Hi, I've got a new one for you. The machine builders we supply want to put their own upper bodies (reception kiosks, delivery cabinets) on a base that drives itself round a building. So we need a round, self-navigating mobile robot chassis, wired and ready to bolt onto, about 1,000 a year. It works indoors on hard floors (IP20), sees what is ahead of it, and docks itself to charge.

It carries 100 kg with the load's centre about 300 mm over the deck, at up to 1 m/s, up and down 5 degree ramps and over door thresholds of up to 15 mm. It must turn on the spot inside a 600 mm circle, with the deck no higher than 350 mm. Aim for 30 kg without the upper body. It runs at 37 V, should average 70 W itself, and has to last 6 hours. The upper body bolts to four M6 threads: two 279 mm apart, 141 mm behind the centre, and two 130 mm apart, 140 mm ahead. It needs 19.2 V at 7 A, two RS232 ports and gigabit Ethernet. The dock exists: two plates centred 104.5 and 131.5 mm above the floor, 42 V and 5 A, with an infrared beacon. A stop button on the upper body has to stop the base whatever the software is doing. With the power off it must stay put on a ramp, but one person must be able to free it and push it away.

We're a metalworking and plastics moulding shop. Our toolmaker wants moulds that open in a straight line with three slides at most, and one fitter builds the whole thing with hand tools and a small bench press.

# The design

**What a ramp asks of two wheels**

My sum of the pieces is 33.8 kg, so with 100 kg on top the robot weighs 1,313 N. A 5 degree ramp pulls with 1,313 x sin 5 = 114 N. Rolling resistance at 2% adds 26 N, which makes 140 N. On a 165 mm wheel that is 70 N x 0.0825 m = 5.8 N m each. At 1 m/s the wheel turns at only 116 rpm, so hub motors rated at 7 N m (18 peak) drive it directly, with no gearbox. With the power off, the slope turns each wheel with 4.7 N m. A spring-applied brake of 8 N m on each motor holds that.

**Wheels on the centre line**

Two driven wheels steer by their difference in speed. They stand on the robot's middle line, 354 mm apart. Moving them 100 mm back would free space in front, but the 250 mm radius shell would then sweep a 700 mm circle. Four castors at the corners keep it upright. Their pattern and the hatch lie 7 mm left of the middle.

**Grip, empty and loaded**

Tyre load is the main problem. The empty robot weighs 332 N, so more than 166 N on each tyre would lift it off its castors. A soft spring of 1.9 N/mm presses each wheel down with 88 N. With the wheel's own weight that gives about 130 N a tyre, and 70 N stays on the castors.

If that were all, 100 kg would go almost entirely to the castors. Grip at a friction of 0.6 would be about 156 N against the ramp's 140 N, with next to nothing left for a threshold. So the payload has to bring its own grip. The castors are sprung too (75 N preload, 50 N/mm, 4 mm travel). From about 24 kg of payload they give and the frame sinks. Each wheel then lifts the seat of a second, preloaded spring: 105 N and 11.7 N/mm, standing inside the first with 0.5 mm of gap. At 100 kg the frame sinks 2.4 mm. A tyre bears 135 + 105 + 11.7 x 1.9 = 262 N and a castor, on average, 77 + 50 x 2.4 = 197 N. Grip becomes 2 x 262 x 0.6 = 314 N.

**Links that don't jack the wheel**

A single trailing arm would be simpler. Peak torque pushes with 18 / 0.0825 = 218 N at the floor, 89 mm below a pivot at base plate height. On an arm 74 mm long that changes the tyre's load by 218 x 89 / 74 = 262 N, which is all of it. I use a parallelogram instead: steel links 55 mm long, one pair above the base plate and one below, 68 mm apart. With the links level, the torque becomes push and pull along them. The wheel stays upright and travels 15 mm up and 10 mm down.

The middle of the tyre stands 93 mm outboard of the middle of the links. With the wheel right up, the springs give 391 N and the tyre bears about 433 N, or 40 N m. Over the 68 mm pitch that is 592 N sideways on a pair. In each 20 x 6 link it makes 296 N x 27.5 mm = 8.1 N m, or 98 MPa through the pivot hole. Doubled for the hole's notch, that is 196 MPa against S235's yield of 235. The links turn on ground sleeves in composite bushes. Polyurethane rings end the travel.

**From deck to floor**

The payload goes from the top plate through two channel ribs and four 18 mm posts into the base plate. Four slim side posts hold up the top plate's rim. The shells carry none of it. The top plate is 6 mm aluminium, which gives the M6 threads one diameter of length at 2.9 kg; in steel it would weigh 8.5 kg. The base plate is 6 mm steel at about 6.7 kg. Aluminium would save over 4 kg but bend about three times as much between the wheel openings.

**Seeing under somebody else's machine**

A lidar on the deck would take the upper body's room and look straight into it. It hangs head down in a slot across the shell's front half instead, 213.5 to 257 mm above the floor, and uses 230 degrees of view. A depth camera looks up through a notch below the slot. An infrared ranger and ultrasonic sensors watch close in. A small roller 214 mm ahead of the centre, 5 mm off the floor when empty, limits how far the robot can nod forward.

**Docking, stopping and pushing**

The charging contacts stand 8.5 mm proud and slide in 9.5 mm, so a hard docking lands on the rear panel. They feed through diodes and are dead off the dock.

The upper body's stop button sits in a closed loop that feeds the coils of the drive contactor and the brake relay. Opening it cuts the drives and shuts the brakes without software. A held button under the left seam cover frees the brakes straight from the battery. A socket above it takes a hand-held one with a battery of its own.

The battery holds 37 V x 20.8 Ah = 770 Wh. Over six hours that is 128 W: 70 for the base and 58 for the upper body.

**Made in the shop, or bought**

At 1,000 a year, moulds suit the ABS shells, seam covers and wheel guards. The shells split at the middle and draw fore and aft. The front one needs three slides, and its slanted holes are drilled in a jig. Plates, ribs, links and brackets are laser cut, and bent where needed. The suspension blocks are sawn from aluminium bar and milled, and the posts are turned. Motors, castors, battery, computers, servo driver and sensors are bought.

**Cables, build and service**

The motor leads leave the hollow shafts upward with a free bend for the wheels' travel, then run forward through clamps on the posts. Most power leads run under the tray and most signal leads over it. The rear shell's leads have service loops, so it can stand off while they are plugged in.

The build goes upward from the base plate: posts, links, motors, springs, castors, boards, tray, top plate, battery, shells. The bench press holds the spring posts down while they are bolted. For service, the rear shell comes off, two screws come out, and the battery slides out backward.

**Check against the brief**

- Turning circle: met, about 518 mm of 600 over the contacts. Deck height: met, 311 mm of 350 over the hatch.
- Mass: missed, 33.8 kg against 30, and the changes asked for below add to it. The steel base plate is my trade for stiffness. Will the buyer take that, or an aluminium base plate that bends more? Aluminium saves 4.4 kg, which leaves 0.6 kg for those changes, so even then 30 kg may be missed.
- 100 kg up a 5 degree ramp: met by calculation, 5.8 N m against 7 rated and 140 N against 314 N of grip. A load 300 mm over the deck and 50 mm off-centre leans 611 x tan 5 + 50 = 103 mm, within the 140 mm to the nearer castor axles. Driving forward, the castors trail, so their axles stand 140 mm ahead and 172 mm behind. At the ramp's foot the drive wheels therefore hang 140 x tan 5 x 172 / 312 = 6.8 mm lower, and the load springs let go. About 150 N of grip remains there, but only the front castors and the small roller climb, which takes under 80 N.
- 1 m/s: met forward, with 70 W of each motor's 350 on the ramp. The controller must hold reversing below 0.3 m/s and acceleration to 0.5 m/s², and the manual must ask for the load's centre within 50 mm of the middle, or a hard stop backward may tip it. These limits are estimates to be tested. A second small roller, behind the rear castors, must catch it; its reach has to be worked out.
- 15 mm thresholds: missed from standstill. The front castors bear 788 x 172 / 312 = 434 N and alone ask 1.33 x 434 = 577 N. A 5 mm edge asks 276 N with rolling, which the grip covers. The small roller, about 2 mm off the floor under full load, meets it first; what that adds has to be worked out. Higher ones need a run-up, to be tested. Larger castors, larger small rollers, front and rear, and load springs that reach further down, yet leave the empty robot on its castors, have to be worked out together; the deck will rise, to 350 mm at most. With the front castors on the edge the frame stands 15 x 172 / 312 = 8.3 mm higher over the drive wheels, where today's springs have let go, and rollers merely set higher would catch a tip too late.
- 6 hours: met for the base alone. By its units' ratings it draws about 40 W standing and 90 W at 1 m/s before losses, or 540 of 770 Wh. At 128 W nothing is left for losses, ageing and the cut-off at 31 V, so the upper body's share must be recalculated. With the outlet at its full 134 W it is under 4 hours. The 70 W average needs pauses, whose length the buyer must give, and is to be tested.
- Upper body's threads and ports: met, M6 at 279 and 130 mm, two RS232 and a gigabit socket. Outlet: converter and socket are rated at just the 7 A asked, so their heat in the closed shell has to be worked out.
- Dock: 5 A met, by a 7.5 A fuse and 9 A plug; heights met when empty. Under full load the contacts stand about 3 mm lower, which the plates must span; to be tested.
- Stop loop: to be tested; its circuit needs no software. Holding on a ramp: met, 8 N m against 4.7.
- Pushing it away: to be tested. The button has to be held, 196 mm above the floor, while the same person pushes; the stop socket has two pins for a second button on the upper body. Neither works once a flat battery's protection has opened. So a hand-held button on a 1.5 m lead, with its own 37 V, 0.8 Ah battery, must come with each robot; only its socket is in the model yet, 24 mm above the first button. It can feed the brakes' 0.7 A for about an hour.
- IP20: met at rest, by 10 mm gaps. Plain wide openings in the base plate would let a 12.5 mm ball pass beside the motor shafts and the rear panel. So each shaft has a slot only 27 mm wide, and two slots of 10 mm take the panel's sides. Over the wheels' whole travel the widest gap into the housing is the one ahead of the spring bracket: 10 mm, and 10 + 2.1 = 12.1 mm with the wheel right up, when the links have drawn it back. That leaves 0.4 mm, so the tolerances must be added up, and the gap narrowed if they take more. Past the tyres' round shoulders a ball does get in, but only under the wheel guards, whose brake holes lie less than 7 mm from the tyres. Sides and top are closed.
- 37 V and slides: met, by the battery and with the three allowed. Hand assembly: to be tested; the press must reach 150 mm in from the base plate's rim. Finding its way, seeing obstacles and docking by itself: to be tested.

There is no bumper and no cliff sensor, so stairs have to be fenced off in the map. Cliff sensors front and rear, a bumper round the skirt, open where the dock meets the contacts, and a safety-rated lidar must open the stop loop; their reach has to be worked out from the stopping distance, and the lidar's room in the slot checked. Down a 5 degree ramp 2 x 8 / 0.0825 + 26 - 114 = 106 N is left to slow the robot, so from 1 m/s it needs 133.8 / (2 x 106) = 0.63 m, plus its way until the brakes bite. The 600 mm circle leaves the bumper 50 mm at most, so the lidar must stop the robot before it touches anyone. It is blind to the rear, where 0.3 m/s would take 57 mm on that ramp; reversing must be slow enough to stop within the bumper's give. None of the changes asked for here is in the model below yet; all must be in it before release.

design.py (build123d, millimetres) builds the pieces and their assembly, and ends with product, the parts list, where each made piece names the folder of its shop programs. Its other words: bodies: what moves as one, the first standing still; joins: how the copies of a body hold; joints: a tree, each at 0 in the pose drawn; stops: copies that meet at the end of a range; loops: pins that close a linkage; followers: pushed along until they touch; rolls: how it runs on the floor; springs: their two ends; cables: drawn only; order: each copy with the way it comes from, and how far; show: about six seconds of the product at work; along: threaded on before the wire is fixed; carries: the load of its use; yearly: how many are made in a year; spec: the ratings, loads, sizes and flows of such a product; aside: pushed off its place meanwhile; drives: what moves each axis; tools: tool points with their payload. Part 1 of 3:

FILE: design.py
"""Round self-navigating robot chassis: two braked hub motors on sprung links, four castors, a lidar in a slot. The front is toward -y."""
import functools
import math

from build123d import *


# ---- Shells ----
SHELL_R, WALL = 250, 3
SKIRT_Z, TOP_Z = 38, 306
DRAFT = 0.5  # degrees on the slot's roof and floor, as the shells are drawn along y
SEAM_GAP = 0.2  # from the middle plane to each shell
SLOT_LOW, SLOT_HIGH = 213.5, 257  # lidar slot, at the front rim
SLOT_WALL = [(37, -157), (118, -98), (242, -36), (254, -8)]  # its back wall, from the nose outward
RIM_ROUND, SLOT_END_ROUND = 2, 30
NOTCH_AT, NOTCH_TILT = (0, -240.5, 191), 45  # middle of the camera notch's floor
NOTCH_FLAT, NOTCH_ROUND, NOTCH_BLEND = 76, 40, 8  # its floor's width, its sides' radius, and its blend into the slot's floor
LENS_X, LENS_HOLE = (-27, 3, 28), 9.5
BAND_Z = 278.5  # height of the window and the ovals
WINDOW_W, WINDOW_H, WINDOW_FLANGE = 52, 26, 3
OVAL_W, OVAL_H, OVAL_DEPTH, OVAL_ANGLES = 54, 28, 1.2, (-76, -38, 38, 76)
SONAR_Z, SONAR_FACE, SONAR_D, SONAR_SEAT = 160, 6.5, 12, 247
DOOR_X, DOOR_Z, DOOR_W, DOOR_H, DOOR_T = 198.5, 235, 77, 33, 2  # service door in the slot's wall
DOOR_SCREWS, DOOR_PAD, INSERT_HOLE = 61, 4.5, 4
SERVICE_X, SERVICE_Y, SERVICE_W, SERVICE_H = 196, -36, 30, 22  # collar of the socket behind the door
STRIP_W, STRIP_H, STRIP_Z, STRIP_ROUND = 30, 220, 178, 6  # seam covers
TAB_X, TAB_T, TAB_H, TAB_Z = 244, 2.5, 14, (118, 274)  # tabs under the seam covers
STRIP_BACK = TAB_X + TAB_T + 0.2
NAIL_W, NAIL_H = 12, 2  # notch under each seam cover
TAB_SCREW_Y = (8, 23)  # front shell, rear shell
MAGNET_PITCH, MAGNET_D, MAGNET_T = 150, 8, 3
LUG_X, LUG_Y, LUG_ROOT, LUG_W, LUG_T = 160, 174, 185, 20, 2.5  # lugs under the base plate
NICK_ANGLES, NICK_W, NICK_DEPTH, NICK_H, SEAM_NICK = (-83.5, -69, 69, 83.5), 6, 1.5, 6, 3  # nicks in the top rim, round the top plate
RIB_Z, RIB_DEPTH, RIB_ARC = 298, 8, 142  # stiffening rib under the top rim
PANEL_W, PANEL_H, PANEL_Z, PANEL_GAP = 49.5, 164.5, 150, 0.4  # rear panel
PANEL_BACK, PANEL_EAR, PANEL_EAR_W, PANEL_SCREWS = 234, 3, 16, (62, 80)
BUTTON_Z, BUTTON_SEAT, BUTTON_WALL = 211, 247.5, 2.5
BEAM_Z, BEAM_SEAT, BEAM_FUNNEL = 119.5, 243.5, (4.5, 8, 2)  # middle docking receiver; its funnel's floor, mouth and depth
EYE_X, EYE_Z, EYE_SEAT, EYE_HOLE = 50, 154.5, 239.5, 3.2  # side docking receivers
CONTACT_Z, CONTACT_W, CONTACT_H, CONTACT_NOSE = (131.5, 104.5), 30, 8, 4  # height of root and nose
CONTACT_SHOULDER, CONTACT_TIP, CONTACT_RECESS = 251.5, 258.5, (33, 10.5, 1)
CONTACT_STROKE, CONTACT_PLAY, TUNNEL_WALL = 9.5, 0.3, 1.8  # the contacts give way until they lie under the shell's face, which then takes the knock
CONTACT_FLANGE, CONTACT_THREAD = (12, 2), (3, 7)  # outer stop; the terminal's thread
CONTACT_SPRING, CONTACT_SPRINGS, CONTACT_POCKET = (5.5, 0.6), 19, (6, 12)  # outside and wire; pitch; diameter and depth
CONTACT_BACK = PANEL_BACK - CONTACT_FLANGE[1]
HOLDER_Y, HOLDER_Z = CONTACT_BACK - CONTACT_STROKE, sum(CONTACT_Z) / 2  # the springs' seat behind the contacts
HOLDER_W, HOLDER_H, HOLDER_T, HOLDER_WALL, HOLDER_SCREWS, HOLDER_SLOT = 50, 44, 2.5, 2, 28, (8, 35)
BOSS_D, PILOT_D = 6.5, 2.3  # for tapping screws of 2.9

# ---- Frame ----
SHEET, BEND_R = 2, 2  # brackets
STOUT, STOUT_R = 3, 3  # brackets that take knocks or carry threads
CHAMFER, THREAD_LEAD_IN = 0.5, 0.3  # turned pieces
OFFSET_X = 7  # the hatch and the castors lie this far toward +x
BASE_Z, BASE_T, BASE_R = 86, 6, 244  # base plate
DECK_Z = BASE_Z + BASE_T
BASE_NOTCH, BASE_NOTCHES = (10, 32), 47  # size and pitch; for the rear panel's sides
BASE_WINDOWS = [((0, 100), (60, 140)), ((-26, -136), (44, 84))]  # place and size: they save weight under battery and driver
TOP_R, TOP_T = 246.5, 6  # one diameter of thread for M6
ROOF_Z = TOP_Z - TOP_T
HATCH_W, HATCH_T, HATCH_GAP, HATCH_Y, HATCH_SCREWS = 230, 3, 2, 3.5, (210, 131)  # a blanking lid: the upper body takes its place, and its plugs stand up into it
HATCH_OPENING = (120, 84)
PAYLOAD_M6 = [(side * x, y) for side in (-1, 1) for x, y in ((139.5, 141), (65, -140))]  # threads for the upper body
PAYLOAD_M4 = [(x, y) for x in (-165, 165) for y in (-95, 95)] + [(0, -140)]
POST_X, POST_Y, POST_D, POST_PILOT, POST_PILOT_L = 121, 70, 18, 11, 3
POST_L = ROOF_Z - SHEET - DECK_Z
POST_THREADS = ((8, 16), (5, 14))  # size and depth, below and above
CHANNEL_W, CHANNEL_H, CHANNEL_L = 28, 24, 370  # top ribs
SEAM_X, SEAM_Y, SEAM_WEB = 226, (21, 39), (-2, 34)  # screws and web of the seam brackets
RELEASE_Y, RELEASE_D, RELEASE_BACK = 9, 12, 23  # button that opens the brakes, in the left seam bracket under its cover
RESCUE_UP, RESCUE_D, RESCUE_BACK = 24, 9, 19  # above it, a socket for a hand-held button with its own battery
SIDE_POST_D, SIDE_POST_L, SIDE_POST_THREAD = 10, ROOF_Z - DECK_Z - 2 * STOUT, (3, 10)  # between the feet of the seam brackets
TRAY_Z, TRAY_T, TRAY_W, TRAY_Y, TRAY_LIP = 186, 1.5, 220, (-82, 198), 12
TRAY_VENT, TRAY_VENTS, CLINCH_HOLE = (50, 8), (64, 18, 2, 7), 5.4  # slot; pitch and count; barrel of the standoffs
TRAY_POST_D, TRAY_POST_THREAD = 10, (4, 12)
TRAY_POSTS = [(x, y) for x in (-98, 98) for y in (-72, 104)]

# ---- Wheels ----
WHEEL_D, WHEEL_W, WHEEL_X = 165, 45, 177  # 6.5 inch hub motors
AXLE_Z, RIM_D, COVER_D = WHEEL_D / 2, 126, 100  # a seam runs round the outer cover
SHAFT_D, SHAFT_FLATS, FLATS_L = 17, 14, 44
CABLE_X, CABLE_D = 118, 6  # the cable leaves the hollow shaft upward, beside the brake
BRAKE_D, BRAKE_X, BRAKE_T, BRAKE_HUB = 94, 130, 24, (30, 8)  # on the motor's inner side
GUARD_R, GUARD_W, GUARD_WALL, GUARD_ROUND = 97, 56, 2, 14  # hoods over the drive wheels
GUARD_Z, GUARD_BRAKE_R = 90, 59  # centred above the axle, to clear the wheel's travel
GUARD_DRAFT, GUARD_SCREWS, GUARD_FOOT = 1, 210, 16
CASTOR_D, CASTOR_W, CASTOR_WHEEL_W, CASTOR_TRAIL = 75, 51, 13, 16
CASTOR_PLATE, CASTOR_PLATE_T, CASTOR_HOLES = 60, 3, 45
CASTOR_TRAVEL, CASTOR_AXLE_D, CASTOR_BLOCK, CASTOR_PLAY = 4, 8, 18, 0.1  # the axle's block slides up in the castor's body, by less than the helper wheel clears the floor
CASTOR_SPRING, CASTOR_SPRING_L, CASTOR_SPRING_Z = (14, 2.4), 21.5, 5  # outside and wire; fitted length; its seat above the axle
CASTOR_X, CASTOR_Y = 93.5, 156
CASTORS = [(OFFSET_X + x, y) for y in (-CASTOR_Y, CASTOR_Y) for x in (CASTOR_X, -CASTOR_X)]
HELPER_D, HELPER_W, HELPER_Y, HELPER_Z = 40, 18, -214, 25
FORK_IN, FORK_W, FORK_SCREW_X, FORK_SCREWS = 9.7, 56, 21.5, 40
FORK_SHOULDER, FORK_TIP = 16, 8  # where the cheek starts to taper; radius at its tip
HELPER_AXLE_D, HELPER_HEAD, HELPER_GROOVE, HELPER_AXLE_L = 5.96, (9, 1.5), 4, 29
CLIP_T, GROOVE_W = 0.7, 0.8  # its E-clip

# ---- Suspension ----
# Each drive wheel hangs on a parallelogram of links, which keeps it upright and takes its torque. A soft wheel spring presses it down over its whole travel, and leaves
# the empty robot on its castors. Payload sinks the frame on the sprung castors; each wheel then lifts the seat of a preloaded load spring, and so takes its share.
BUMP, DROOP = 15, 10  # the wheel's travel, up and down
BLOCK_X, BLOCK_L, BLOCK_T = 84, 36, 24  # middle and length of carriers, caps and hangers along x; thickness of carriers and caps
SHAFT_END = BLOCK_X - BLOCK_L / 2
CAP_W, CAP_HOLES, CLAMP_GAP, SHAFT_SLOT = 40, (22, 29), 0.4, SHAFT_D + 0.1
DOWEL_D, DOWEL_L, DOWEL_HOLE, DOWEL_DEPTH, CAP_DOWEL_OUT = 5, 20, 5.1, 11, 5
LINK_L, LINK_W, LINK_T, LINK_PITCH = 55, 20, 6, 68  # one pair of links lies above the base plate, and one as far below it
MIDDLE_Z, CARRIER_Y = BASE_Z + BASE_T / 2, (SHAFT_FLATS + BLOCK_T) / 2
LINK_Z, HANGER_Y = (MIDDLE_Z - LINK_PITCH / 2, MIDDLE_Z + LINK_PITCH / 2), CARRIER_Y + LINK_L
PIVOT_D, PIVOT_BORE, PIVOT_CHAMFER, PIVOT_EDGE, PIVOT_PLAY, END_PLAY = 10, 6.1, 0.3, 11, 0.04, 0.2
BUSH_D, BUSH_L, BUSH_FLANGE, BUSH_WALL, BUSH_LEAD_IN = 12, 12, 18, 1, 0.8
PIVOT_L = BLOCK_L + 2 * BUSH_WALL + END_PLAY
CARRIER_H = LINK_PITCH + 2 * PIVOT_EDGE
HANGER_W, HANGER_H, HANGER_SCREWS, HANGER_PINS = 35, (CARRIER_H - BASE_T) / 2, 23, 22
BUMP_D, BUMP_BORE, BUMP_T = 27, 18, 8  # a ring on each face of the spring bracket's nose; the upper one centres the spring
BRACKET_Y, NOSE_T, NOSE_Z = SHAFT_FLATS / 2 - BLOCK_T, 5, DECK_Z + DROOP + BUMP_T  # the bracket's back; its nose's underside
SPRING_Y, SPRING, SPRING_L, SPRING_Z = -47, (33, 2.5), 60, NOSE_Z + NOSE_T  # outside and wire; fitted length
SEAT_BORE, SEAT_H, SEAT_FLANGE, SEAT_CONE, SEAT_GAP = 12.2, 14, (24, 3), 1, 0.5  # the load spring's seat slides on the post; on the empty robot it stands clear of the upper ring
SEAT_Z, SEAT_TRAVEL = SPRING_Z + BUMP_T + SEAT_GAP, BUMP - SEAT_GAP
STEM_D, STEM_L, STEM_THREAD = 12, SEAT_Z + SEAT_H + SEAT_TRAVEL - DECK_Z, (6, 16)  # spring post
SPIGOT_D, COLLAR, POST_HEAD = 16.5, (27.5, 5), (36, 4)  # its shoulder stops the seat; collar and head hold the springs
SPRING_POST_L = SPRING_Z + SPRING_L + POST_HEAD[1] - DECK_Z
LOAD_SPRING, LOAD_SPRING_Z = (23, 2.8), SEAT_Z + SEAT_FLANGE[1]  # outside and wire; it stands inside the wheel spring
LOAD_SPRING_L = SPRING_Z + SPRING_L - COLLAR[1] - LOAD_SPRING_Z
SNAP_WIRE, SNAP_GAP, SNAP_GROOVE = 1, 3, (11, 0.6)  # wire snap ring DIN 7993 A12; bottom and radius of its groove
SNAP_Z = SEAT_Z + (SEAT_BORE - STEM_D) / 2 + SEAT_CONE - SNAP_WIRE * math.sin(math.radians(45))  # the seat's cone rests on the ring, and hoops it
WHEEL_OPENING, BRAKE_OPENING, CAP_OPENING, CAP_OPENING_Y = (52, 180), (30, 108), (42, 69), 2.5  # in the base plate; motor and cap come in through them from above
SHAFT_OPENING, SHAFT_OPENING_Y = (27, 27), -1  # joins the last two; no gap in these three lets a 12.5 mm ball through, wherever the wheel stands

# ---- Sensors ----
LIDAR_Y, LIDAR_W, LIDAR_GATE, LIDAR_BACK = -194, 58, 68, -153.5
LIDAR_Z, LIDAR_H, LIDAR_HEAD, LIDAR_CONE = 250, 44, 33, (54.5, 51)
LIDAR_HANGERS = [(x, y) for x in (-47.5, 47.5) for y in (-166.5, -219)]
LIDAR_PLUG_Z, LIDAR_PLUGS, LIDAR_SCREWS = 272, 16, (44, 26)
RANGER_Y, RANGER_SCREWS, RANGER_Z = -230, 36, 279  # behind the window
CAMERA, CAMERA_DEPTH, CAMERA_SCREWS = (80, 20, 20), 7, 40
STAND_W, STAND_SCREW_Y, STAND_SCREWS, STAND_SET = 60, -196, 22, 2  # the camera's bracket, which is set fore and aft
RADIO_AT, RADIO_ANGLE, RADIO_SCREWS = (-189.5, -78), 59, 20
ANTENNA_ANGLES, ANTENNA_Z = (-35, 35), 255  # from the rear

# ---- Supply and boards ----
BATTERY, BATTERY_Y = (104, 266, 80), 67  # slides in from the rear, under a strap
BATTERY_FLANGE, BATTERY_SCREWS = 16, 60
BATTERY_PLUG, BATTERY_PLUG_AT = (9, 24, 16), (56.5, 182, 140)  # XT60, reached with the rear shell off
STRAP_Y, STRAP_W, STRAP_SCREWS, STRAP_PLAY, STRAP_GAP = -56, 24, 128, 1, 2.5
BUMPER_D, BUMPER_T, BUMPER_PITCH = 10, 3, 70  # under the strap, squeezed to its gap
DRIVER, DRIVER_AT, DRIVER_SCREWS = (150, 97, 31), (-65, -136), (141, 56)
CONVERTER, CONVERTER_AT, CONVERTER_SCREWS = (58, 56, 24), (85, 143), 66  # under the tray
SHELL_PLUG_AT, SHELL_PLUG, SHELL_PLUG_H = (97, 188), 10, (13, 19)  # in the tray, for the rear shell's contacts and button; below and above it
PCB_T, PCB_ROUND, PCB_HOLE, STANDOFF_L = 1.6, 3, 3.2, 8
POWER, POWER_AT, POWER_HOLES, POWER_Z = (120, 90), (80, -133), (112, 82), DECK_Z + STANDOFF_L
POWER_PLUGS = {"battery": (40, 34), "drive": (-44, 30), "converter": (24, -29), "contacts": (44, -29), "button": (6, -7), "computer": (-42, -38), "link": (-19, -39), "stop": (5, -39),
               "right brake": (20, -39), "left brake": (31, -39), "release": (54.5, -30)}
BOARD_Z = TRAY_Z + STANDOFF_L
CONTROL, CONTROL_AT, CONTROL_HOLES = (100, 70), (-45, 145), (92, 62)
CONTROL_PLUGS = {"link": (-24.5, -29), "can": (-2, -29), "front sonar": (10.5, -29), "ranger": (23, -29), "lidar": (33.5, -29),
                 "dock": (-30, 29), "rear sonar": (-12, 29), "radio": (4, 29), "computer": (19.2, 29), "user board": (34.5, 29)}
ITX_W, ITX_AT, ITX_HOLE = 170, (0, 10), 3.96
ITX_HOLES = [(78.65, -74.84), (-78.83, -51.98), (78.65, 80.1), (-78.83, 80.1)]  # Mini-ITX standard, with the sockets' edge toward -y
ITX_PORTS = {"camera": -58, "lidar": -22, "user": 8}  # along its front edge
ITX_HEADERS = {"supply": (60, -45), "com 1": (-28, 25), "com 2": (-28, -18), "front panel": (-25, 85), "controller": (0, 85), "user board": (30, 85)}
USER_BOARD, USER_AT, USER_HOLES = (85, 56), (55, 143), (77, 48)
WELL_W, WELL_L, WELL_T, WELL_Z, WELL_SCREWS = 124, 90, 1.5, 273, (156, 70)  # the user panel under the hatch
SERIAL_AT, SERIAL_SCREWS = [ITX_HEADERS["com 1"], ITX_HEADERS["com 2"]], 25  # DE-9
SERIAL_SHELL, SERIAL_CUT, JACK_D, JACK_PITCH = (17.8, 9.2), (20.5, 11.4), 2.85, 0.635  # D-sub size E, its cut-out for mounting from behind; jack posts 4-40 UNC
LAN_AT, LAN_SCREWS = (ITX_PORTS["user"], -14), 30
OUTLET_AT, STOP_AT, BRIDGE_THREAD = (45, -20), (45, 25), 5
OUTLET, STOP = (16, 11.5, 2.5, 12, 2), (12, 9.5, 2, 10, 4)  # GX16 and GX12 sockets: thread, front, flange, back, pins
GX_PANEL = 2  # their nuts are drawn as on a panel of this thickness
DRIVER_PLUGS = {"left": (-15, -97), "right": (-85, -97), "can": (-110, -108), "supply": (-9, -130)}
USER_PLUGS = {"supply": ((27, 161), 8), "computer": ((30, 124), 8), "service": ((76, 140), 15), "antennas": ((70, 163), 4)}  # place, size
HARNESS_X, HARNESS_Z = 143, 160  # the harness runs between posts and wheel guards
CLIP_D, CLIP_W, CLIP_BAND, CLIP_SCREW, CLIP_END = 8, 10, 1.2, 12, 17  # P-clips under the tray hold the battery's leads clear of the links
CLIP_X, CLIP_Y = 60.5, (-15, 60)

PITCH = {3: 0.5, 4: 0.7, 5: 0.8, 6: 1.0, 8: 1.25}
CLEAR = {3: 3.4, 4: 4.5, 5: 5.5, 6: 6.6}  # clearance holes
SINK = {3: 6.8, 5: 11.3}  # countersinks for ISO 10642
LOW = (Align.CENTER, Align.CENTER, Align.MIN)
HIGH = (Align.CENTER, Align.CENTER, Align.MAX)
SLOPE = math.tan(math.radians(DRAFT))
NOTCH = Plane(NOTCH_AT, x_dir=(1, 0, 0), z_dir=(0, -math.sin(math.radians(NOTCH_TILT)), math.cos(math.radians(NOTCH_TILT))))
DOOR_WAY = (Vector(SLOT_WALL[2]) - Vector(SLOT_WALL[1])).normalized()
DOOR = Plane(Vector(*SLOT_WALL[1], DOOR_Z) + DOOR_WAY * ((DOOR_X - SLOT_WALL[1][0]) / DOOR_WAY.X), x_dir=DOOR_WAY, z_dir=(DOOR_WAY.Y, -DOOR_WAY.X, 0))


def across(y, way=1):
    """An upright plane at y whose normal points along way * y; its second axis is z."""
    return Plane((0, y, 0), x_dir=(-way, 0, 0), z_dir=(0, way, 0))


def radial(angle, z):
    """The plane that touches the shell at this angle from the front."""
    a = math.radians(angle)
    return Plane((SHELL_R * math.sin(a), -SHELL_R * math.cos(a), z), x_dir=(math.cos(a), math.sin(a), 0), z_dir=(math.sin(a), -math.cos(a), 0))


# ======== Shells and covers ========
@functools.cache
def drum(radius, z0=-TOP_Z, z1=2 * TOP_Z):
    with BuildPart() as body:
        with Locations((0, 0, z0)):
            Cylinder(radius, z1 - z0, align=LOW)
    return body.part


@functools.cache
def slot_room(grow):
    """Lidar slot and camera notch, larger all round by grow."""
    far = SHELL_R + 20
    with BuildPart() as notch:
        with BuildSketch(Plane(NOTCH.origin, x_dir=NOTCH.x_dir, z_dir=-NOTCH.y_dir)):
            with Locations((0, -grow)):
                RectangleRounded(NOTCH_FLAT + 2 * (NOTCH_ROUND + grow), 3 * NOTCH_ROUND, NOTCH_ROUND + grow, align=(Align.CENTER, Align.MIN))
        extrude(amount=2 * NOTCH_ROUND, both=True)
        split(bisect_by=Plane.XY.offset(DOOR_Z), keep=Keep.BOTTOM)
    with BuildPart() as room:
        with BuildSketch(Plane.XY.offset(SKIRT_Z)) as plan:
            right = [*SLOT_WALL, (far, SLOT_WALL[-1][1]), (far, -far)]
            Polygon(*[(-x, y) for x, y in right], *right[::-1], align=None)
            fillet([v for v in plan.vertices() if abs(v.Y - SLOT_WALL[2][1]) < 0.1], SLOT_END_ROUND)
            if grow:
                offset(amount=grow, kind=Kind.INTERSECTION)
        extrude(amount=TOP_Z - SKIRT_Z, dir=(0, 0, 1))
        with BuildSketch(Plane.YZ):
            rise = [(y, (y + SHELL_R) * SLOPE - grow) for y in (-far, 0)]
            Polygon(*[(y, SLOT_LOW + z) for y, z in rise], *[(y, SLOT_HIGH - z) for y, z in rise[::-1]], align=None)
        extrude(amount=far, both=True, mode=Mode.INTERSECT)
        add(notch.part)
        fillet([e for e in room.edges() if abs((e @ 0.5).Z - SLOT_LOW + grow) < 1 and -far + 1 < (e @ 0.5).Y < LIDAR_Y and abs((e @ 0.5).X) < NOTCH_FLAT + 2 * WALL], NOTCH_BLEND - grow)
    return room.part


@functools.cache
def oval_recess(angle):
    with BuildPart() as recess:
        with BuildSketch(radial(angle, BAND_Z).offset(1)):
            SlotOverall(OVAL_W + 4, OVAL_H + 2)
        with BuildSketch(radial(angle, BAND_Z).offset(-4)):
            SlotOverall(OVAL_W - 6, OVAL_H - 8)
        loft()
        add(drum(SHELL_R - OVAL_DEPTH), mode=Mode.SUBTRACT)
    return recess.part


def door_recess(grow, depth):
    """The service door's recess; its inner end leans with the mould's pull."""
    half, lean = DOOR_W / 2 + grow, DOOR_WAY.Y / DOOR_WAY.X + 2 * SLOPE
    with BuildPart() as recess:
        with BuildSketch(Plane(DOOR.origin, x_dir=DOOR.x_dir, z_dir=(0, 0, 1))):
            Polygon((-half - lean * DOOR_T, 0), (half, 0), (half, depth), (-half - lean * (DOOR_T - depth), depth), align=None)
        extrude(amount=DOOR_H / 2 + min(grow, 1), both=True)
    return recess.part


@functools.cache
def front_skin(z0=SKIRT_Z, z1=TOP_Z):
    """All that the front shell's outer face encloses."""
    with BuildPart() as skin:
        add(drum(SHELL_R, z0, z1))
        split(bisect_by=across(-SEAM_GAP, -1), keep=Keep.TOP)
        add(slot_room(0), mode=Mode.SUBTRACT)
        rim = [e for e in skin.edges() if SONAR_Z < (e @ 0.5).Z < DOOR_Z - 10 and abs(math.hypot((e @ 0.5).X, (e @ 0.5).Y) - SHELL_R) < 0.01 and (e @ 0.5).Y < SLOT_WALL[1][1]]
        fillet(rim, RIM_ROUND)
        for angle in OVAL_ANGLES:
            add(oval_recess(angle), mode=Mode.SUBTRACT)
        add(door_recess(0.3, DOOR_T), mode=Mode.SUBTRACT)
    return skin.part


def shell_fittings(way):
    """Top rib, seam tabs and base lugs of the front (way -1) or rear (way 1) shell."""
    inner = SHELL_R - WALL
    with BuildPart() as fittings:
        with BuildSketch(Plane.XZ.rotated((0, 0, way * 90 - RIB_ARC / 2))):
            Polygon((inner + 1, RIB_Z - 1.1), (inner + 1, RIB_Z + 1.1), (inner - RIB_DEPTH, RIB_Z + 0.6), (inner - RIB_DEPTH, RIB_Z - 0.6), align=None)
        revolve(axis=Axis.Z, revolution_arc=RIB_ARC)
        for side in (-1, 1):
            tip = TAB_SCREW_Y[way > 0] - way * 6.5
            root = STRIP_W if way > 0 else -SEAM_GAP
            for z in TAB_Z:
                with BuildSketch(across(root, way)):
                    with Locations((-way * side * (TAB_X + 3), z)):
                        Rectangle(6, TAB_H)
                extrude(amount=44 - abs(root), taper=-DRAFT)
                with BuildSketch(across(root, -way)):
                    with Locations((way * side * (TAB_X + TAB_T / 2), z)):
                        Rectangle(TAB_T, TAB_H)
                extrude(amount=abs(tip - root), taper=DRAFT)
        for out, length, taper in ((way, 18, -DRAFT), (-way, LUG_ROOT - LUG_Y + 7, DRAFT)):
            with BuildSketch(across(way * LUG_ROOT, out)):
                with Locations((-LUG_X, BASE_Z - LUG_T / 2), (LUG_X, BASE_Z - LUG_T / 2)):
                    Rectangle(LUG_W, LUG_T)
            extrude(amount=length, taper=taper)
        with BuildSketch(Plane.XY.offset(BASE_Z + 1)):  # slots for the screws
            with Locations((-LUG_X, way * LUG_Y), (LUG_X, way * LUG_Y)):
                Circle(2.3)
                Trapezoid(4.6, 10, 92, rotation=90 + way * 90, align=(Align.CENTER, Align.MIN))
        extrude(amount=-LUG_T - 2, mode=Mode.SUBTRACT)
        add(drum(inner + 1), mode=Mode.INTERSECT)
    return fittings.part


def tab_holes(way):
    """Where the countersunk seam screws sit."""
    return [Plane((side * (TAB_X + TAB_T - 0.05), TAB_SCREW_Y[way > 0], z), z_dir=(side, 0, 0)).location for side in (-1, 1) for z in TAB_Z]


def sonar_collar(way, z):
    """The collar that an ultrasonic sensor is bonded into, and the room that the sensor takes."""
    with BuildPart() as collar:
        with BuildSketch(across(way * (SONAR_SEAT + 1), -way)):
            with Locations((0, z)):
                Circle(SONAR_D / 2 + 1.8)
        extrude(amount=8, taper=1)
    with BuildPart() as room:
        with Locations(across(way * SONAR_SEAT, -way) * Location((0, z))):
            Cone(SONAR_D / 2, SONAR_D / 2 + 0.1, 8, align=LOW)
            Cylinder(SONAR_FACE / 2, 10)
    return collar.part, room.part


def rim_nicks():
    with BuildPart() as nicks:
        for angle in NICK_ANGLES:
            with BuildSketch(Plane.XY.offset(TOP_Z)):
                with Locations(Location(radial(angle, 0).origin, angle) * Location((0, WALL))):
                    RectangleRounded(NICK_W, 2 * NICK_DEPTH, 1)
            extrude(amount=-NICK_H, taper=1)
    return nicks.part


@functools.cache
def front_moulding():
    collar, sonar = sonar_collar(-1, SONAR_Z)
    with BuildPart() as room:
        add(drum(SHELL_R - WALL))
        add(slot_room(WALL), mode=Mode.SUBTRACT)
        add(door_recess(2.5, DOOR_T + DOOR_PAD), mode=Mode.SUBTRACT)
    with BuildPart() as service:
        with BuildSketch(across(SERVICE_Y, -1)):
            with Locations((SERVICE_X, DOOR_Z)):
                RectangleRounded(SERVICE_W + 4, SERVICE_H + 4, 4)
        extrude(amount=28, taper=-DRAFT)
        split(bisect_by=DOOR.offset(-DOOR_T - 1), keep=Keep.BOTTOM)
    with BuildPart() as shell:
        add(front_skin())
        add(room.part, mode=Mode.SUBTRACT)
        add(shell_fittings(-1))
        add(service.part)
        add(collar)
        add(sonar, mode=Mode.SUBTRACT)
        add(rim_nicks(), mode=Mode.SUBTRACT)
        with BuildSketch(across(-SHELL_R)):  # window
            with Locations((0, BAND_Z)):
                SlotOverall(WINDOW_W, WINDOW_H)
        extrude(amount=2 * WALL, mode=Mode.SUBTRACT)
        with BuildSketch(across(LIDAR_Y - LIDAR_W / 2 - 1.5)):  # the lidar passes through the slot's roof and nose
            with Locations((0, SLOT_LOW + 2)):
                Rectangle(LIDAR_GATE - 1.5, BAND_Z - SLOT_LOW, align=(Align.CENTER, Align.MIN))
        extrude(amount=LIDAR_W + 20, taper=-DRAFT, mode=Mode.SUBTRACT)
        with BuildSketch(across(SERVICE_Y, -1)):
            with Locations((SERVICE_X, DOOR_Z)):
                RectangleRounded(SERVICE_W, SERVICE_H, 2)
        extrude(amount=30, taper=DRAFT, mode=Mode.SUBTRACT)
    return shell.part


def make_front_shell():
    with BuildPart() as shell:
        add(front_moulding())
        with Locations(*[NOTCH * Location((x, 0)) for x in LENS_X]):
            Cylinder(LENS_HOLE / 2, 2 * WALL + 1, mode=Mode.SUBTRACT)
        with Locations(*[DOOR * Location((x, 0, -DOOR_T)) for x in (-DOOR_SCREWS / 2, DOOR_SCREWS / 2)]):  # for heat-set inserts
            Hole(INSERT_HOLE / 2, DOOR_PAD + 0.5)
        with Locations(*tab_holes(-1)):
            CounterSinkHole(CLEAR[3] / 2, SINK[3] / 2, 2 * TAB_T, counter_sink_angle=90)
    return shell.part


@functools.cache
def rear_moulding():
    with BuildPart() as shell:
        add(drum(SHELL_R, SKIRT_Z, TOP_Z))
        add(drum(SHELL_R - WALL), mode=Mode.SUBTRACT)
        split(bisect_by=across(SEAM_GAP), keep=Keep.TOP)
        with BuildSketch(Plane.YZ) as notch:  # for the seam covers
            with Locations((STRIP_W / 2 - 0.5, STRIP_Z)):
                Trapezoid(STRIP_H + 1, STRIP_W + 1, 89, rotation=-90)
            fillet(notch.vertices().group_by(Axis.X)[-1], STRIP_ROUND)
            with Locations((0, STRIP_Z - STRIP_H / 2)):  # for a finger nail
                RectangleRounded(2 * NAIL_W, 2 * NAIL_H, 1)
        extrude(amount=SHELL_R, both=True, mode=Mode.SUBTRACT)
        with BuildSketch(Plane.XY.offset(TOP_Z)):  # nicks at the seams
            with Locations(*pair(2 * (SHELL_R - WALL))):
                RectangleRounded(2 * NICK_DEPTH, 2 * SEAM_NICK, 1)
        extrude(amount=-NICK_H, mode=Mode.SUBTRACT)
        add(shell_fittings(1))
        with BuildSketch(across(SHELL_R, -1)):
            with Locations((0, PANEL_Z)):
                SlotOverall(PANEL_H + 2 * PANEL_GAP, PANEL_W + 2 * PANEL_GAP, rotation=90)
        extrude(amount=2 * WALL, taper=-1, mode=Mode.SUBTRACT)
        with Locations(across(PANEL_BACK + PANEL_EAR) * Location((0, PANEL_Z))):  # bosses for the rear panel
            with GridLocations(*PANEL_SCREWS, 2, 2):
                Cone(BOSS_D / 2 - 0.15, BOSS_D / 2, 9.5, align=LOW)
                Cone(PILOT_D / 2 + 0.05, PILOT_D / 2 - 0.05, 8.5, align=LOW, mode=Mode.SUBTRACT)
        with Locations(across(EYE_SEAT) * Location((0, EYE_Z))):
            with GridLocations(2 * EYE_X, 0, 2, 1):
                Cone(BOSS_D / 2 - 0.1, BOSS_D / 2, 4, align=LOW)
                Cone(EYE_HOLE / 2 + 0.05, EYE_HOLE / 2 - 0.05, 8, align=LOW, mode=Mode.SUBTRACT)
    return shell.part


def make_rear_shell():
    with BuildPart() as shell:
        add(rear_moulding())
        with Locations(*tab_holes(1)):
            CounterSinkHole(CLEAR[3] / 2, SINK[3] / 2, 2 * TAB_T, counter_sink_angle=90)
    return shell.part


def make_seam_cover():
    """Origin on the shell's axis, at the cover's middle height."""
    with BuildPart() as cover:
        with BuildSketch(Plane.YZ.offset(STRIP_BACK)) as outline:
            with Locations((STRIP_W / 2, 0)):
                Rectangle(STRIP_W - 0.7, STRIP_H - 0.7)
            fillet(outline.vertices().group_by(Axis.X)[-1], STRIP_ROUND)
        extrude(amount=5, taper=1)
        add(drum(SHELL_R), mode=Mode.INTERSECT)
        with Locations(Plane.YZ.offset(TAB_X) * Location((STRIP_W / 2, 0))):  # cups for the magnets
            with GridLocations(0, MAGNET_PITCH, 1, 2):
                with Locations((0, 0, 0.3)):
                    Cone(MAGNET_D / 2 + 1.4, MAGNET_D / 2 + 1.5, MAGNET_T, align=LOW)
                Cylinder(MAGNET_D / 2 + 0.05, MAGNET_T, align=LOW, mode=Mode.SUBTRACT)
    return cover.part


def make_window():
    """Origin on the shell's axis, at the window's height."""
    with BuildPart() as flange:
        with BuildSketch(across(-SHELL_R)):
            SlotOverall(WINDOW_W + 2 * WINDOW_FLANGE, WINDOW_H + 2 * WINDOW_FLANGE)
        extrude(amount=8)
        add(drum(SHELL_R - WALL), mode=Mode.INTERSECT)
    with BuildPart() as pocket:
        with BuildSketch(across(-SHELL_R)):
            SlotOverall(WINDOW_W - 4.5, WINDOW_H - 4.5)
        extrude(amount=8, taper=-1)
        add(drum(SHELL_R - 2), mode=Mode.INTERSECT)
    with BuildPart() as window:
        with BuildSketch(across(-SHELL_R)):
            SlotOverall(WINDOW_W - 0.4, WINDOW_H - 0.4)
        extrude(amount=8, taper=-1)
        add(drum(SHELL_R), mode=Mode.INTERSECT)
        add(flange.part)
        add(drum(SHELL_R - WALL - 1.6), mode=Mode.SUBTRACT)
        add(pocket.part, mode=Mode.SUBTRACT)
    return window.part


def make_port_cover():
    with BuildPart() as cover:
        with BuildSketch():
            RectangleRounded(DOOR_W, DOOR_H, 1)
            with GridLocations(DOOR_SCREWS, 0, 2, 1):
                Circle(1.7, mode=Mode.SUBTRACT)
        extrude(amount=DOOR_T)
    return cover.part


def make_rear_panel():
    """Origin on the shell's axis, at the panel's middle height."""
    face = SHELL_R - 2.5
    collar, sonar = sonar_collar(1, SONAR_Z - PANEL_Z)
    with BuildPart() as pocket:
        with BuildSketch(across(PANEL_BACK)):
            SlotOverall(PANEL_H - 3.5, PANEL_W - 3.5, rotation=90)
        extrude(amount=17, taper=1)
        add(drum(face), mode=Mode.INTERSECT)
    with BuildPart() as panel:
        with BuildSketch(across(PANEL_BACK)):
            SlotOverall(PANEL_H + 0.5, PANEL_W + 0.5, rotation=90)
        extrude(amount=17, taper=1)
        add(drum(SHELL_R), mode=Mode.INTERSECT)
        with BuildSketch(across(PANEL_BACK)):  # ears
            with GridLocations(0, PANEL_SCREWS[1], 1, 2):
                SlotCenterToCenter(PANEL_SCREWS[0], PANEL_EAR_W)
            with GridLocations(*PANEL_SCREWS, 2, 2):
                Circle(1.7, mode=Mode.SUBTRACT)
        extrude(amount=PANEL_EAR)
        add(pocket.part, mode=Mode.SUBTRACT)
        add(collar)
        add(sonar, mode=Mode.SUBTRACT)
        with Locations(across(BUTTON_SEAT) * Location((0, BUTTON_Z - PANEL_Z))):  # sunk seat of the power button
            with Locations((0, 0, -BUTTON_WALL)):
                Cone(13.2, 13.3, BUTTON_WALL + 0.5, align=LOW)
            Cylinder(11.15, 4, align=LOW, mode=Mode.SUBTRACT)
            Cylinder(9.6, 10, mode=Mode.SUBTRACT)
        with Locations(across(BEAM_SEAT) * Location((0, BEAM_Z - PANEL_Z))):
            Cone(BOSS_D / 2 - 0.1, BOSS_D / 2, 5, align=LOW)
            Cone(EYE_HOLE / 2 + 0.05, EYE_HOLE / 2 - 0.05, 8, align=LOW, mode=Mode.SUBTRACT)
        with Locations(across(SHELL_R - BEAM_FUNNEL[2]) * Location((0, BEAM_Z - PANEL_Z))):
            Cone(BEAM_FUNNEL[0] / 2, BEAM_FUNNEL[1] / 2, BEAM_FUNNEL[2], align=LOW, mode=Mode.SUBTRACT)
        tunnel, mouth = (CONTACT_W + 2 * CONTACT_PLAY, CONTACT_H + 2 * CONTACT_PLAY), SHELL_R - CONTACT_RECESS[2]
        contacts = [(0, z - PANEL_Z) for z in CONTACT_Z]
        with BuildSketch(across(face + 1, -1)):  # tunnels that the contacts slide in
            with Locations(*contacts):
                RectangleRounded(*[v + 2 * TUNNEL_WALL for v in tunnel], 1)
        extrude(amount=face + 1 - PANEL_BACK, taper=DRAFT)
        with BuildSketch(across(mouth, -1)):
            with Locations(*contacts):
                Rectangle(*tunnel)
        extrude(amount=mouth - PANEL_BACK, taper=-DRAFT, mode=Mode.SUBTRACT)
        with BuildSketch(across(mouth)):
            with Locations(*contacts):
                RectangleRounded(*CONTACT_RECESS[:2], 1)
        extrude(amount=CONTACT_RECESS[2], mode=Mode.SUBTRACT)
        with Locations(across(PANEL_BACK) * Location((0, HOLDER_Z - PANEL_Z))):  # bosses for the contact holder
            with GridLocations(HOLDER_SCREWS, 0, 2, 1):
                Cone(BOSS_D / 2 - 0.25, BOSS_D / 2, face + 0.5 - PANEL_BACK, align=LOW)
                Cone(PILOT_D / 2 + 0.08, PILOT_D / 2 - 0.08, face - 1 - PANEL_BACK, align=LOW, mode=Mode.SUBTRACT)
    return panel.part


def make_contact_holder():
    """Bridges the back of the rear panel and seats the contacts' springs on z = 0; the slot passes the terminals and the middle receiver's lead."""
    height = PANEL_BACK - HOLDER_Y
    with BuildPart() as holder:
        with BuildSketch(Plane.XY.offset(height)):
            RectangleRounded(HOLDER_W, HOLDER_H, 1)
        extrude(amount=-height - HOLDER_T, taper=DRAFT)
        with BuildSketch(Plane.XY.offset(height)):
            Rectangle(HOLDER_W - 2 * HOLDER_WALL, 2 * HOLDER_H)
        extrude(amount=-height, taper=DRAFT, mode=Mode.SUBTRACT)
        with BuildSketch():
            SlotOverall(*HOLDER_SLOT[::-1], rotation=90)
        extrude(amount=-HOLDER_T, mode=Mode.SUBTRACT)
        with GridLocations(CONTACT_SPRINGS, CONTACT_Z[0] - CONTACT_Z[1], 2, 2):  # pegs in the springs
            Cone(2, 1.6, 3, align=LOW)
        with GridLocations(HOLDER_SCREWS, 0, 2, 1):  # wells for the screws
            Cone(4.9, 4.7, height, align=LOW)
            with Locations((0, 0, height - HOLDER_WALL)):
                Cone(3.3, 3.1, height - HOLDER_WALL + HOLDER_T, align=HIGH, mode=Mode.SUBTRACT)
            Hole(CLEAR[3] / 2)
    return holder.part


# ======== Frame ========
def grid(pitch, at=(0, 0)):
    """Four places on a rectangle about at."""
    return [(at[0] + i * pitch[0] / 2, at[1] + j * pitch[1] / 2) for i in (-1, 1) for j in (-1, 1)]


def pair(pitch, at=(0, 0), angle=0):
    """Two places on a line through at."""
    return [(at[0] + i * pitch / 2 * math.cos(math.radians(angle)), at[1] + i * pitch / 2 * math.sin(math.radians(angle))) for i in (-1, 1)]


def folded(plane, points, thickness=SHEET, radius=BEND_R):
    """Section of a bent sheet whose middle line runs through points."""
    with BuildSketch(plane) as section:
        with BuildLine():
            FilletPolyline(*points, radius=radius + thickness / 2)
        trace(line_width=thickness)
    return section.sketch


POSTS = grid((2 * POST_X, 2 * POST_Y))
BLOCKS = (BLOCK_X, -BLOCK_X)
SPRING_POSTS = [(x, SPRING_Y) for x in BLOCKS]
HANGER_DOWELS = [p for x in BLOCKS for p in pair(HANGER_PINS, (x, HANGER_Y))]
HANGER_BOLTS = [p for x in BLOCKS for p in pair(HANGER_SCREWS, (x, HANGER_Y), 90)]
CASTOR_SCREWS = [p for at in CASTORS for p in grid((CASTOR_HOLES, CASTOR_HOLES), at)]
FORK_SCREWS_AT = grid((2 * FORK_SCREW_X, FORK_SCREWS), (0, HELPER_Y))
BATTERY_SCREWS_AT = pair(BATTERY_SCREWS, (0, BATTERY_Y + (BATTERY[1] + BATTERY_FLANGE) / 2))
SEAM_SCREWS = [(side * SEAM_X, y) for side in (1, -1) for y in SEAM_Y]
LUGS = grid((2 * LUG_X, 2 * LUG_Y))
DECK_SCREWS = grid(DRIVER_SCREWS, DRIVER_AT) + pair(STAND_SCREWS, (0, STAND_SCREW_Y)) + pair(STRAP_SCREWS, (0, STRAP_Y)) + grid((2 * WHEEL_X, GUARD_SCREWS))
POWER_STANDOFFS = grid(POWER_HOLES, POWER_AT)
CLIP_STUDS = [(CLIP_X + CLIP_SCREW, y) for y in CLIP_Y]
CONVERTER_STUDS = pair(CONVERTER_SCREWS, CONVERTER_AT, 90)
HATCH_AT = (OFFSET_X, HATCH_Y)
BASE_THREADS = {3: POWER_STANDOFFS, 4: DECK_SCREWS + LUGS, 5: CASTOR_SCREWS + FORK_SCREWS_AT + BATTERY_SCREWS_AT}
TOP_THREADS = {3: LIDAR_HANGERS + grid(HATCH_SCREWS, HATCH_AT) + grid(WELL_SCREWS, HATCH_AT), 4: PAYLOAD_M4, 6: PAYLOAD_M6}
RADIO_SCREWS_AT = pair(RADIO_SCREWS, RADIO_AT, RADIO_ANGLE)
TOP_SINKS = {3: SEAM_SCREWS + RADIO_SCREWS_AT, 5: POSTS}
JACK_POSTS = [p for at in SERIAL_AT for p in pair(SERIAL_SCREWS, at)]
LAN_SCREWS_AT = pair(LAN_SCREWS, LAN_AT, 90)
TRAY_STANDOFFS = [(ITX_AT[0] + x, ITX_AT[1] + y) for x, y in ITX_HOLES] + grid(CONTROL_HOLES, CONTROL_AT) + grid(USER_HOLES, USER_AT)


def make_base_plate():
    with BuildPart() as plate:
        with BuildSketch():
            Circle(BASE_R)
            with BuildSketch(mode=Mode.SUBTRACT) as cuts:
                with Locations(*pair(2 * WHEEL_X)):
                    Rectangle(*WHEEL_OPENING)
                with Locations(*pair(2 * BRAKE_X + BRAKE_T + 2)):
                    Rectangle(*BRAKE_OPENING)
                with Locations(*pair(2 * BLOCK_X, (0, CAP_OPENING_Y))):
                    Rectangle(*CAP_OPENING)
                with Locations(*pair(2 * BRAKE_X - SHAFT_OPENING[0], (0, SHAFT_OPENING_Y))):
                    Rectangle(*SHAFT_OPENING)
                for at, size in BASE_WINDOWS:
                    with Locations(at):
                        Rectangle(*size)
                with Locations(*pair(BASE_NOTCHES, (0, BASE_R))):
                    Rectangle(*BASE_NOTCH)
                fillet(cuts.vertices(), 4)
            for d, places in ((POST_PILOT + 0.2, POSTS), (CLEAR[6], HANGER_BOLTS + SPRING_POSTS), (DOWEL_D, HANGER_DOWELS), (CLEAR[4], TRAY_POSTS), (CLEAR[3], SEAM_SCREWS), *BASE_THREADS.items()):
                with Locations(*places):
                    Circle(d / 2, mode=Mode.SUBTRACT)
        extrude(amount=BASE_T)
    return plate.part


def make_top_plate():
    with BuildPart() as plate:
        with BuildSketch():
            Circle(TOP_R)
            with Locations(HATCH_AT):
                RectangleRounded(*HATCH_OPENING, 10, mode=Mode.SUBTRACT)
            for d, places in TOP_THREADS.items():
                with Locations(*places):
                    Circle(d / 2, mode=Mode.SUBTRACT)
        extrude(amount=TOP_T)
        for d, places in TOP_SINKS.items():
            with Locations(*[(x, y, TOP_T) for x, y in places]):
                CounterSinkHole(CLEAR[d] / 2, SINK[d] / 2, counter_sink_angle=90)
    return plate.part


def make_hatch():
    with BuildPart() as hatch:
        with BuildSketch():
            RectangleRounded(HATCH_W, HATCH_W, 1)
        extrude(amount=HATCH_T)
        with Locations(*[(x, y, HATCH_T) for x, y in grid(HATCH_SCREWS)]):
            CounterSinkHole(CLEAR[3] / 2, SINK[3] / 2, counter_sink_angle=90)
    return hatch.part


def drilled_depth(size, depth):
    """How deep the full diameter is drilled under a blind thread."""
    return depth + size / 2 + 1


def blind_thread(size, depth):
    """The room of a blind tapped hole with its lead-in, from z = 0 down."""
    core, deep = (size - PITCH[size]) / 2, drilled_depth(size, depth)
    with BuildPart() as room:
        with BuildSketch(Plane.XZ):
            Polygon((0, 0), (size / 2 + THREAD_LEAD_IN, 0), (size / 2, -THREAD_LEAD_IN), (size / 2, -depth), (core, -depth), (core, -deep), (0, -deep - 0.6 * core), align=None)
        revolve(axis=Axis.Z)
    return room.part

def make_post():
    """Its shoulder stands on z = 0; the pilot below locates it in the base plate."""
    with BuildPart() as post:
        Cylinder(POST_D / 2, POST_L, align=LOW)
        Cylinder(POST_PILOT / 2, POST_PILOT_L, align=HIGH)
        rings = post.edges().filter_by(GeomType.CIRCLE).group_by(Axis.Z)
        chamfer(rings[0] + rings[-1], CHAMFER)
        with Locations(Location((0, 0, -POST_PILOT_L), (180, 0, 0))):
            add(blind_thread(*POST_THREADS[0]), mode=Mode.SUBTRACT)
        with Locations((0, 0, POST_L)):
            add(blind_thread(*POST_THREADS[1]), mode=Mode.SUBTRACT)
    return post.part


def plain_post(d, length, thread):
    with BuildPart() as post:
        Cylinder(d / 2, length, align=LOW)
        chamfer(post.edges().filter_by(GeomType.CIRCLE), CHAMFER)
        with Locations(Location((0, 0, 0), (180, 0, 0)), (0, 0, length)):
            add(blind_thread(*thread), mode=Mode.SUBTRACT)
    return post.part


def make_side_post():
    """Carries the top plate's rim."""
    return plain_post(SIDE_POST_D, SIDE_POST_L, SIDE_POST_THREAD)


def make_tray_post():
    return plain_post(TRAY_POST_D, TRAY_Z - DECK_Z, TRAY_POST_THREAD)


def make_top_rib():
    """A channel that carries the top plate's overhang; its back lies on z = 0."""
    x, z = (CHANNEL_W - SHEET) / 2, -SHEET / 2
    with BuildPart() as rib:
        extrude(folded(Plane.XZ, [(-x, -CHANNEL_H), (-x, z), (x, z), (x, -CHANNEL_H)]), amount=CHANNEL_L / 2, both=True)
        with Locations(*pair(2 * POST_Y, angle=90)):
            Hole(CLEAR[5] / 2)
    return rib.part


def make_seam_bracket():
    """Joins the shells to each other and to both plates. Alike above and below but for the rescue socket's hole, so that it serves either side."""
    half, web, tip = (ROOF_Z - DECK_Z - STOUT) / 2, TAB_X - STOUT / 2, SEAM_X - 8
    middle = (ROOF_Z + DECK_Z) / 2
    with BuildPart() as bracket:
        extrude(folded(Plane.XZ.offset(-SEAM_WEB[1]), [(tip, -half), (web, -half), (web, half), (tip, half)], STOUT, STOUT_R), amount=SEAM_WEB[1] - SEAM_WEB[0], dir=(0, -1, 0))
        for z in (-half, half):
            with BuildSketch(Plane.XY.offset(z)):
                with Locations((SEAM_X, SEAM_Y[1] - 3)):
                    RectangleRounded(16, 18, 2)
            extrude(amount=STOUT / 2, both=True)
        fillet([e for e in bracket.edges().filter_by(Axis.Z) if math.dist((e.center().X, e.center().Y), (SEAM_X + 8, SEAM_WEB[1])) < 0.1], 3.5)
        with Locations(*[(SEAM_X, y) for y in SEAM_Y]):
            Hole(CLEAR[3] / 2)
        with Locations(*[Location((web, y, z - middle), (0, 90, 0)) for y in TAB_SCREW_Y for z in TAB_Z]):
            Hole(1.5)
        with Locations(Location((web, RELEASE_Y, 0), (0, 90, 0))):
            Hole(RELEASE_D / 2 + 0.1)
        with Locations(Location((web, RELEASE_Y, RESCUE_UP), (0, 90, 0))):
            Hole(RESCUE_D / 2 + 0.1)
    return bracket.part


def make_tray():
    x, z = (TRAY_W - TRAY_T) / 2, TRAY_T / 2
    with BuildPart() as tray:
        extrude(folded(Plane.XZ.offset(-TRAY_Y[1]), [(-x, TRAY_LIP), (-x, z), (x, z), (x, TRAY_LIP)], TRAY_T), amount=TRAY_Y[1] - TRAY_Y[0], dir=(0, -1, 0))
        with BuildSketch():
            with Locations(*TRAY_POSTS):
                Circle(CLEAR[4] / 2)
            with Locations(*CONVERTER_STUDS, *CLIP_STUDS):  # for clinch studs M4
                Circle(2)
            with Locations(SHELL_PLUG_AT):
                Rectangle(SHELL_PLUG + 0.3, SHELL_PLUG + 0.3)
            with Locations(*TRAY_STANDOFFS):  # for clinch standoffs
                Circle(CLINCH_HOLE / 2)
            with Locations(ITX_AT):  # air rises from the open underside
                with GridLocations(*TRAY_VENTS):
                    SlotOverall(*TRAY_VENT)
        extrude(amount=TRAY_T, mode=Mode.SUBTRACT)
    return tray.part


def make_battery_strap():
    """Bridges the battery's front end; its feet stand on z = 0."""
    x, foot, top, tip = (BATTERY[0] + SHEET) / 2 + STRAP_PLAY, SHEET / 2, BATTERY[2] + STRAP_GAP + SHEET / 2, STRAP_SCREWS / 2 + 5.5
    with BuildPart() as strap:
        extrude(folded(Plane.XZ, [(-tip, foot), (-x, foot), (-x, top), (x, top), (x, foot), (tip, foot)]), amount=STRAP_W / 2, both=True)
        with Locations(*pair(STRAP_SCREWS)):
            Hole(CLEAR[4] / 2)
    return strap.part


def wheel_hood(inset):
    """All that a wheel guard encloses, less inset all round; z = 0 is the deck, and x = 0 the wheel's middle."""
    half = GUARD_W / 2 - inset
    with BuildPart() as hood:
        with Locations(Location((0, 0, GUARD_Z - DECK_Z), (0, 90, 0))):
            Cylinder(GUARD_R - inset, 2 * GUARD_W)
        with BuildSketch(Plane.XZ):
            Trapezoid(2 * (half + WHEEL_D * math.tan(math.radians(GUARD_DRAFT))), 2 * WHEEL_D, 90 - GUARD_DRAFT)
        extrude(amount=WHEEL_D, both=True, mode=Mode.INTERSECT)
        fillet(hood.edges().filter_by(GeomType.ELLIPSE), GUARD_ROUND - inset)
        split(bisect_by=Plane.XY)
    return hood.part


def make_wheel_guard():
    """Keeps what the tyre throws off the boards; the brake passes through its side toward -x."""
    with BuildPart() as guard:
        with BuildSketch():
            SlotCenterToCenter(GUARD_SCREWS, GUARD_FOOT, rotation=90)
            with Locations(*pair(GUARD_SCREWS, angle=90)):
                Circle(CLEAR[4] / 2, mode=Mode.SUBTRACT)
        extrude(amount=GUARD_WALL)
        add(wheel_hood(0))
        add(wheel_hood(GUARD_WALL), mode=Mode.SUBTRACT)
        with BuildSketch(Plane.YZ):
            with Locations((0, GUARD_Z - DECK_Z)):
                Circle(GUARD_BRAKE_R)
        extrude(amount=-GUARD_W, mode=Mode.SUBTRACT)
    return guard.part


def d_shape(width, height, radius):
    """The outline of a D-sub shell, whose sides lean 10 degrees."""
    lean = math.radians(10)
    with BuildSketch() as shape:
        Trapezoid(width + 2 * radius * (math.tan(math.pi / 4 + lean / 2) - 1), height, 90 - math.degrees(lean))
        fillet(shape.vertices(), radius)
    return shape.sketch


def make_user_panel():
    """A pan for the user's sockets, which shuts off the computer below; its flanges lie under the top plate at z = 0, about the hatch's middle."""
    x, y, edge = (WELL_W + WELL_T) / 2, (WELL_L + WELL_T) / 2, WELL_SCREWS[0] / 2 + 7
    top, floor = -WELL_T / 2, WELL_Z - ROOF_Z - WELL_T / 2
    with BuildPart() as panel:
        extrude(folded(Plane.XZ, [(-edge, top), (-x, top), (-x, floor), (x, floor), (x, top), (edge, top)], WELL_T), amount=WELL_L / 2 - BEND_R, both=True)
        extrude(folded(Plane.YZ, [(-y, top), (-y, floor), (y, floor), (y, top)], WELL_T), amount=WELL_W / 2 - BEND_R, both=True)
        with Locations(*grid(WELL_SCREWS)):
            Hole(CLEAR[3] / 2)
        with BuildSketch(Plane.XY.offset(floor)):
            with Locations((-HATCH_AT[0], -HATCH_AT[1])):
                with Locations(*SERIAL_AT):
                    add(d_shape(*SERIAL_CUT, 3.3))
                    SlotCenterToCenter(SERIAL_SCREWS, 3.1)
                with Locations(LAN_AT):
                    RectangleRounded(17, 18, 1)
                with Locations(*LAN_SCREWS_AT):
                    Circle(CLEAR[3] / 2)
                with Locations(OUTLET_AT):
                    Circle(OUTLET[0] / 2 + 0.1)
                with Locations(STOP_AT):
                    Circle(STOP[0] / 2 + 0.1)
        extrude(amount=WELL_T, both=True, mode=Mode.SUBTRACT)
    return panel.part


def make_lidar_bracket():
    """Hangs under the top plate at z = 0. Its rear leg carries the lidar and closes the slot's nose; its lip carries the ranger."""
    top, lip, leg = -STOUT / 2, RANGER_Y + STOUT / 2, LIDAR_BACK + STOUT / 2
    front, rear = RANGER_Y + STOUT + STOUT_R, LIDAR_BACK - STOUT_R
    with BuildPart() as bracket:
        with BuildSketch():
            with Locations((0, (front + rear) / 2)):
                RectangleRounded(2 * LIDAR_HANGERS[-1][0] + 13, rear - front, 3)
            with Locations(*LIDAR_HANGERS):
                Circle(CLEAR[3] / 2, mode=Mode.SUBTRACT)
        extrude(amount=-STOUT)
        extrude(folded(Plane.YZ, [(lip, RANGER_Z - 9 - ROOF_Z), (lip, top), (LIDAR_Y, top)], STOUT, STOUT_R), amount=RANGER_SCREWS / 2 + 6, both=True)
        extrude(folded(Plane.YZ, [(LIDAR_Y, top), (leg, top), (leg, SLOT_LOW - 1.5 - ROOF_Z)], STOUT, STOUT_R), amount=LIDAR_GATE / 2 + 1.5, both=True)
        with BuildSketch(across(leg)):
            with Locations((0, LIDAR_PLUG_Z - ROOF_Z)):
                SlotOverall(32, 13)
                with GridLocations(*LIDAR_SCREWS, 2, 2):
                    Circle(CLEAR[3] / 2)
        with BuildSketch(across(lip)):
            with Locations(*pair(RANGER_SCREWS, (0, RANGER_Z - ROOF_Z))):
                Circle(1.5)
        extrude(amount=STOUT, both=True, mode=Mode.SUBTRACT)
    return bracket.part


def make_camera_bracket():
    """Stands on the base plate at z = 0 and tilts the camera up at the notch."""
    shelf = NOTCH.offset(-CAMERA_DEPTH - CAMERA[2] - SHEET / 2)
    knee, tip = [shelf.from_local_coords((0, v, 0)) for v in (-14, 10)]
    with BuildPart() as bracket:
        extrude(folded(Plane.YZ, [(STAND_SCREW_Y + 9, SHEET / 2), (knee.Y, SHEET / 2), (knee.Y, knee.Z - DECK_Z), (tip.Y, tip.Z - DECK_Z)]), amount=STAND_W / 2, both=True)
        with BuildSketch():
            with Locations(*pair(STAND_SCREWS, (0, STAND_SCREW_Y))):
                SlotCenterToCenter(2 * STAND_SET, CLEAR[4], rotation=90)
        extrude(amount=SHEET, mode=Mode.SUBTRACT)
        with Locations(*[Location((0, 0, -DECK_Z)) * shelf.location * Location(p) for p in pair(CAMERA_SCREWS)]):
            Hole(CLEAR[3] / 2, SHEET)
    return bracket.part


def make_contact():
    """Charging contact; its back lies on z = 0 and its nose points up z."""
    with BuildPart() as contact:
        Box(CONTACT_W, *CONTACT_FLANGE, align=LOW)
        Box(CONTACT_W, CONTACT_H, CONTACT_SHOULDER - CONTACT_BACK, align=LOW)
        with BuildSketch(Plane.YZ):
            with Locations((0, CONTACT_TIP - CONTACT_BACK)):
                SlotOverall(CONTACT_TIP - PANEL_BACK, CONTACT_NOSE, rotation=90, align=(Align.MAX, Align.CENTER))
        extrude(amount=CONTACT_W / 2, both=True)
        with GridLocations(CONTACT_SPRINGS, 0, 2, 1):
            Cylinder(CONTACT_POCKET[0] / 2, CONTACT_POCKET[1], align=LOW, mode=Mode.SUBTRACT)
        with Locations(Location((0, 0, 0), (180, 0, 0))):
            add(blind_thread(*CONTACT_THREAD), mode=Mode.SUBTRACT)
    return contact.part


def bare_board(size, holes, d=PCB_HOLE):
    with BuildPart() as board:
        with BuildSketch():
            RectangleRounded(*size, PCB_ROUND)
            with Locations(*holes):
                Circle(d / 2, mode=Mode.SUBTRACT)
        extrude(amount=PCB_T)
    return board.part


def make_power_board():
    return bare_board(POWER, grid(POWER_HOLES))


def make_controller_board():
    return bare_board(CONTROL, grid(CONTROL_HOLES))


# ======== Suspension and helper wheel ========
DOWEL_POINT = DOWEL_HOLE / 2 * math.tan(math.radians(20))  # of a 140 degree drill
CAP_DOWELS = pair(CAP_HOLES[1], angle=90)


def pivot_bore(d, length, lead_in):
    """A reamed bore along x with a lead-in at each end."""
    with BuildPart() as bore:
        with Locations(*[Location((way * length / 2, 0, 0), (0, way * 90, 0)) for way in (-1, 1)]):
            Cylinder(d / 2, length / 2, align=HIGH)
            Cone(d / 2, d / 2 + lead_in, lead_in, align=HIGH)
    return bore.part


def dowel_hole():
    """The room of a blind hole that slips over a dowel, from z = 0 down."""
    with BuildPart() as room:
        with BuildSketch(Plane.XZ):
            Polygon((0, 0), (DOWEL_HOLE / 2, 0), (DOWEL_HOLE / 2, -DOWEL_DEPTH), (0, -DOWEL_DEPTH - DOWEL_POINT), align=None)
        revolve(axis=Axis.Z)
    return room.part


def make_wheel_carrier():
    """The motor's shaft is clamped on its face at z = 0; y runs up the robot, from the axle."""
    middle = MIDDLE_Z - AXLE_Z
    with BuildPart() as carrier:
        with Locations((0, middle, -BLOCK_T / 2)):
            Box(BLOCK_L, CARRIER_H, BLOCK_T)
            with GridLocations(0, LINK_PITCH, 1, 2):
                add(pivot_bore(BUSH_D, BLOCK_L, BUSH_LEAD_IN), mode=Mode.SUBTRACT)
        with Locations(*grid(CAP_HOLES)):  # M6
            Hole(3)
        with Locations(*CAP_DOWELS):
            Hole(DOWEL_D / 2)
    return carrier.part
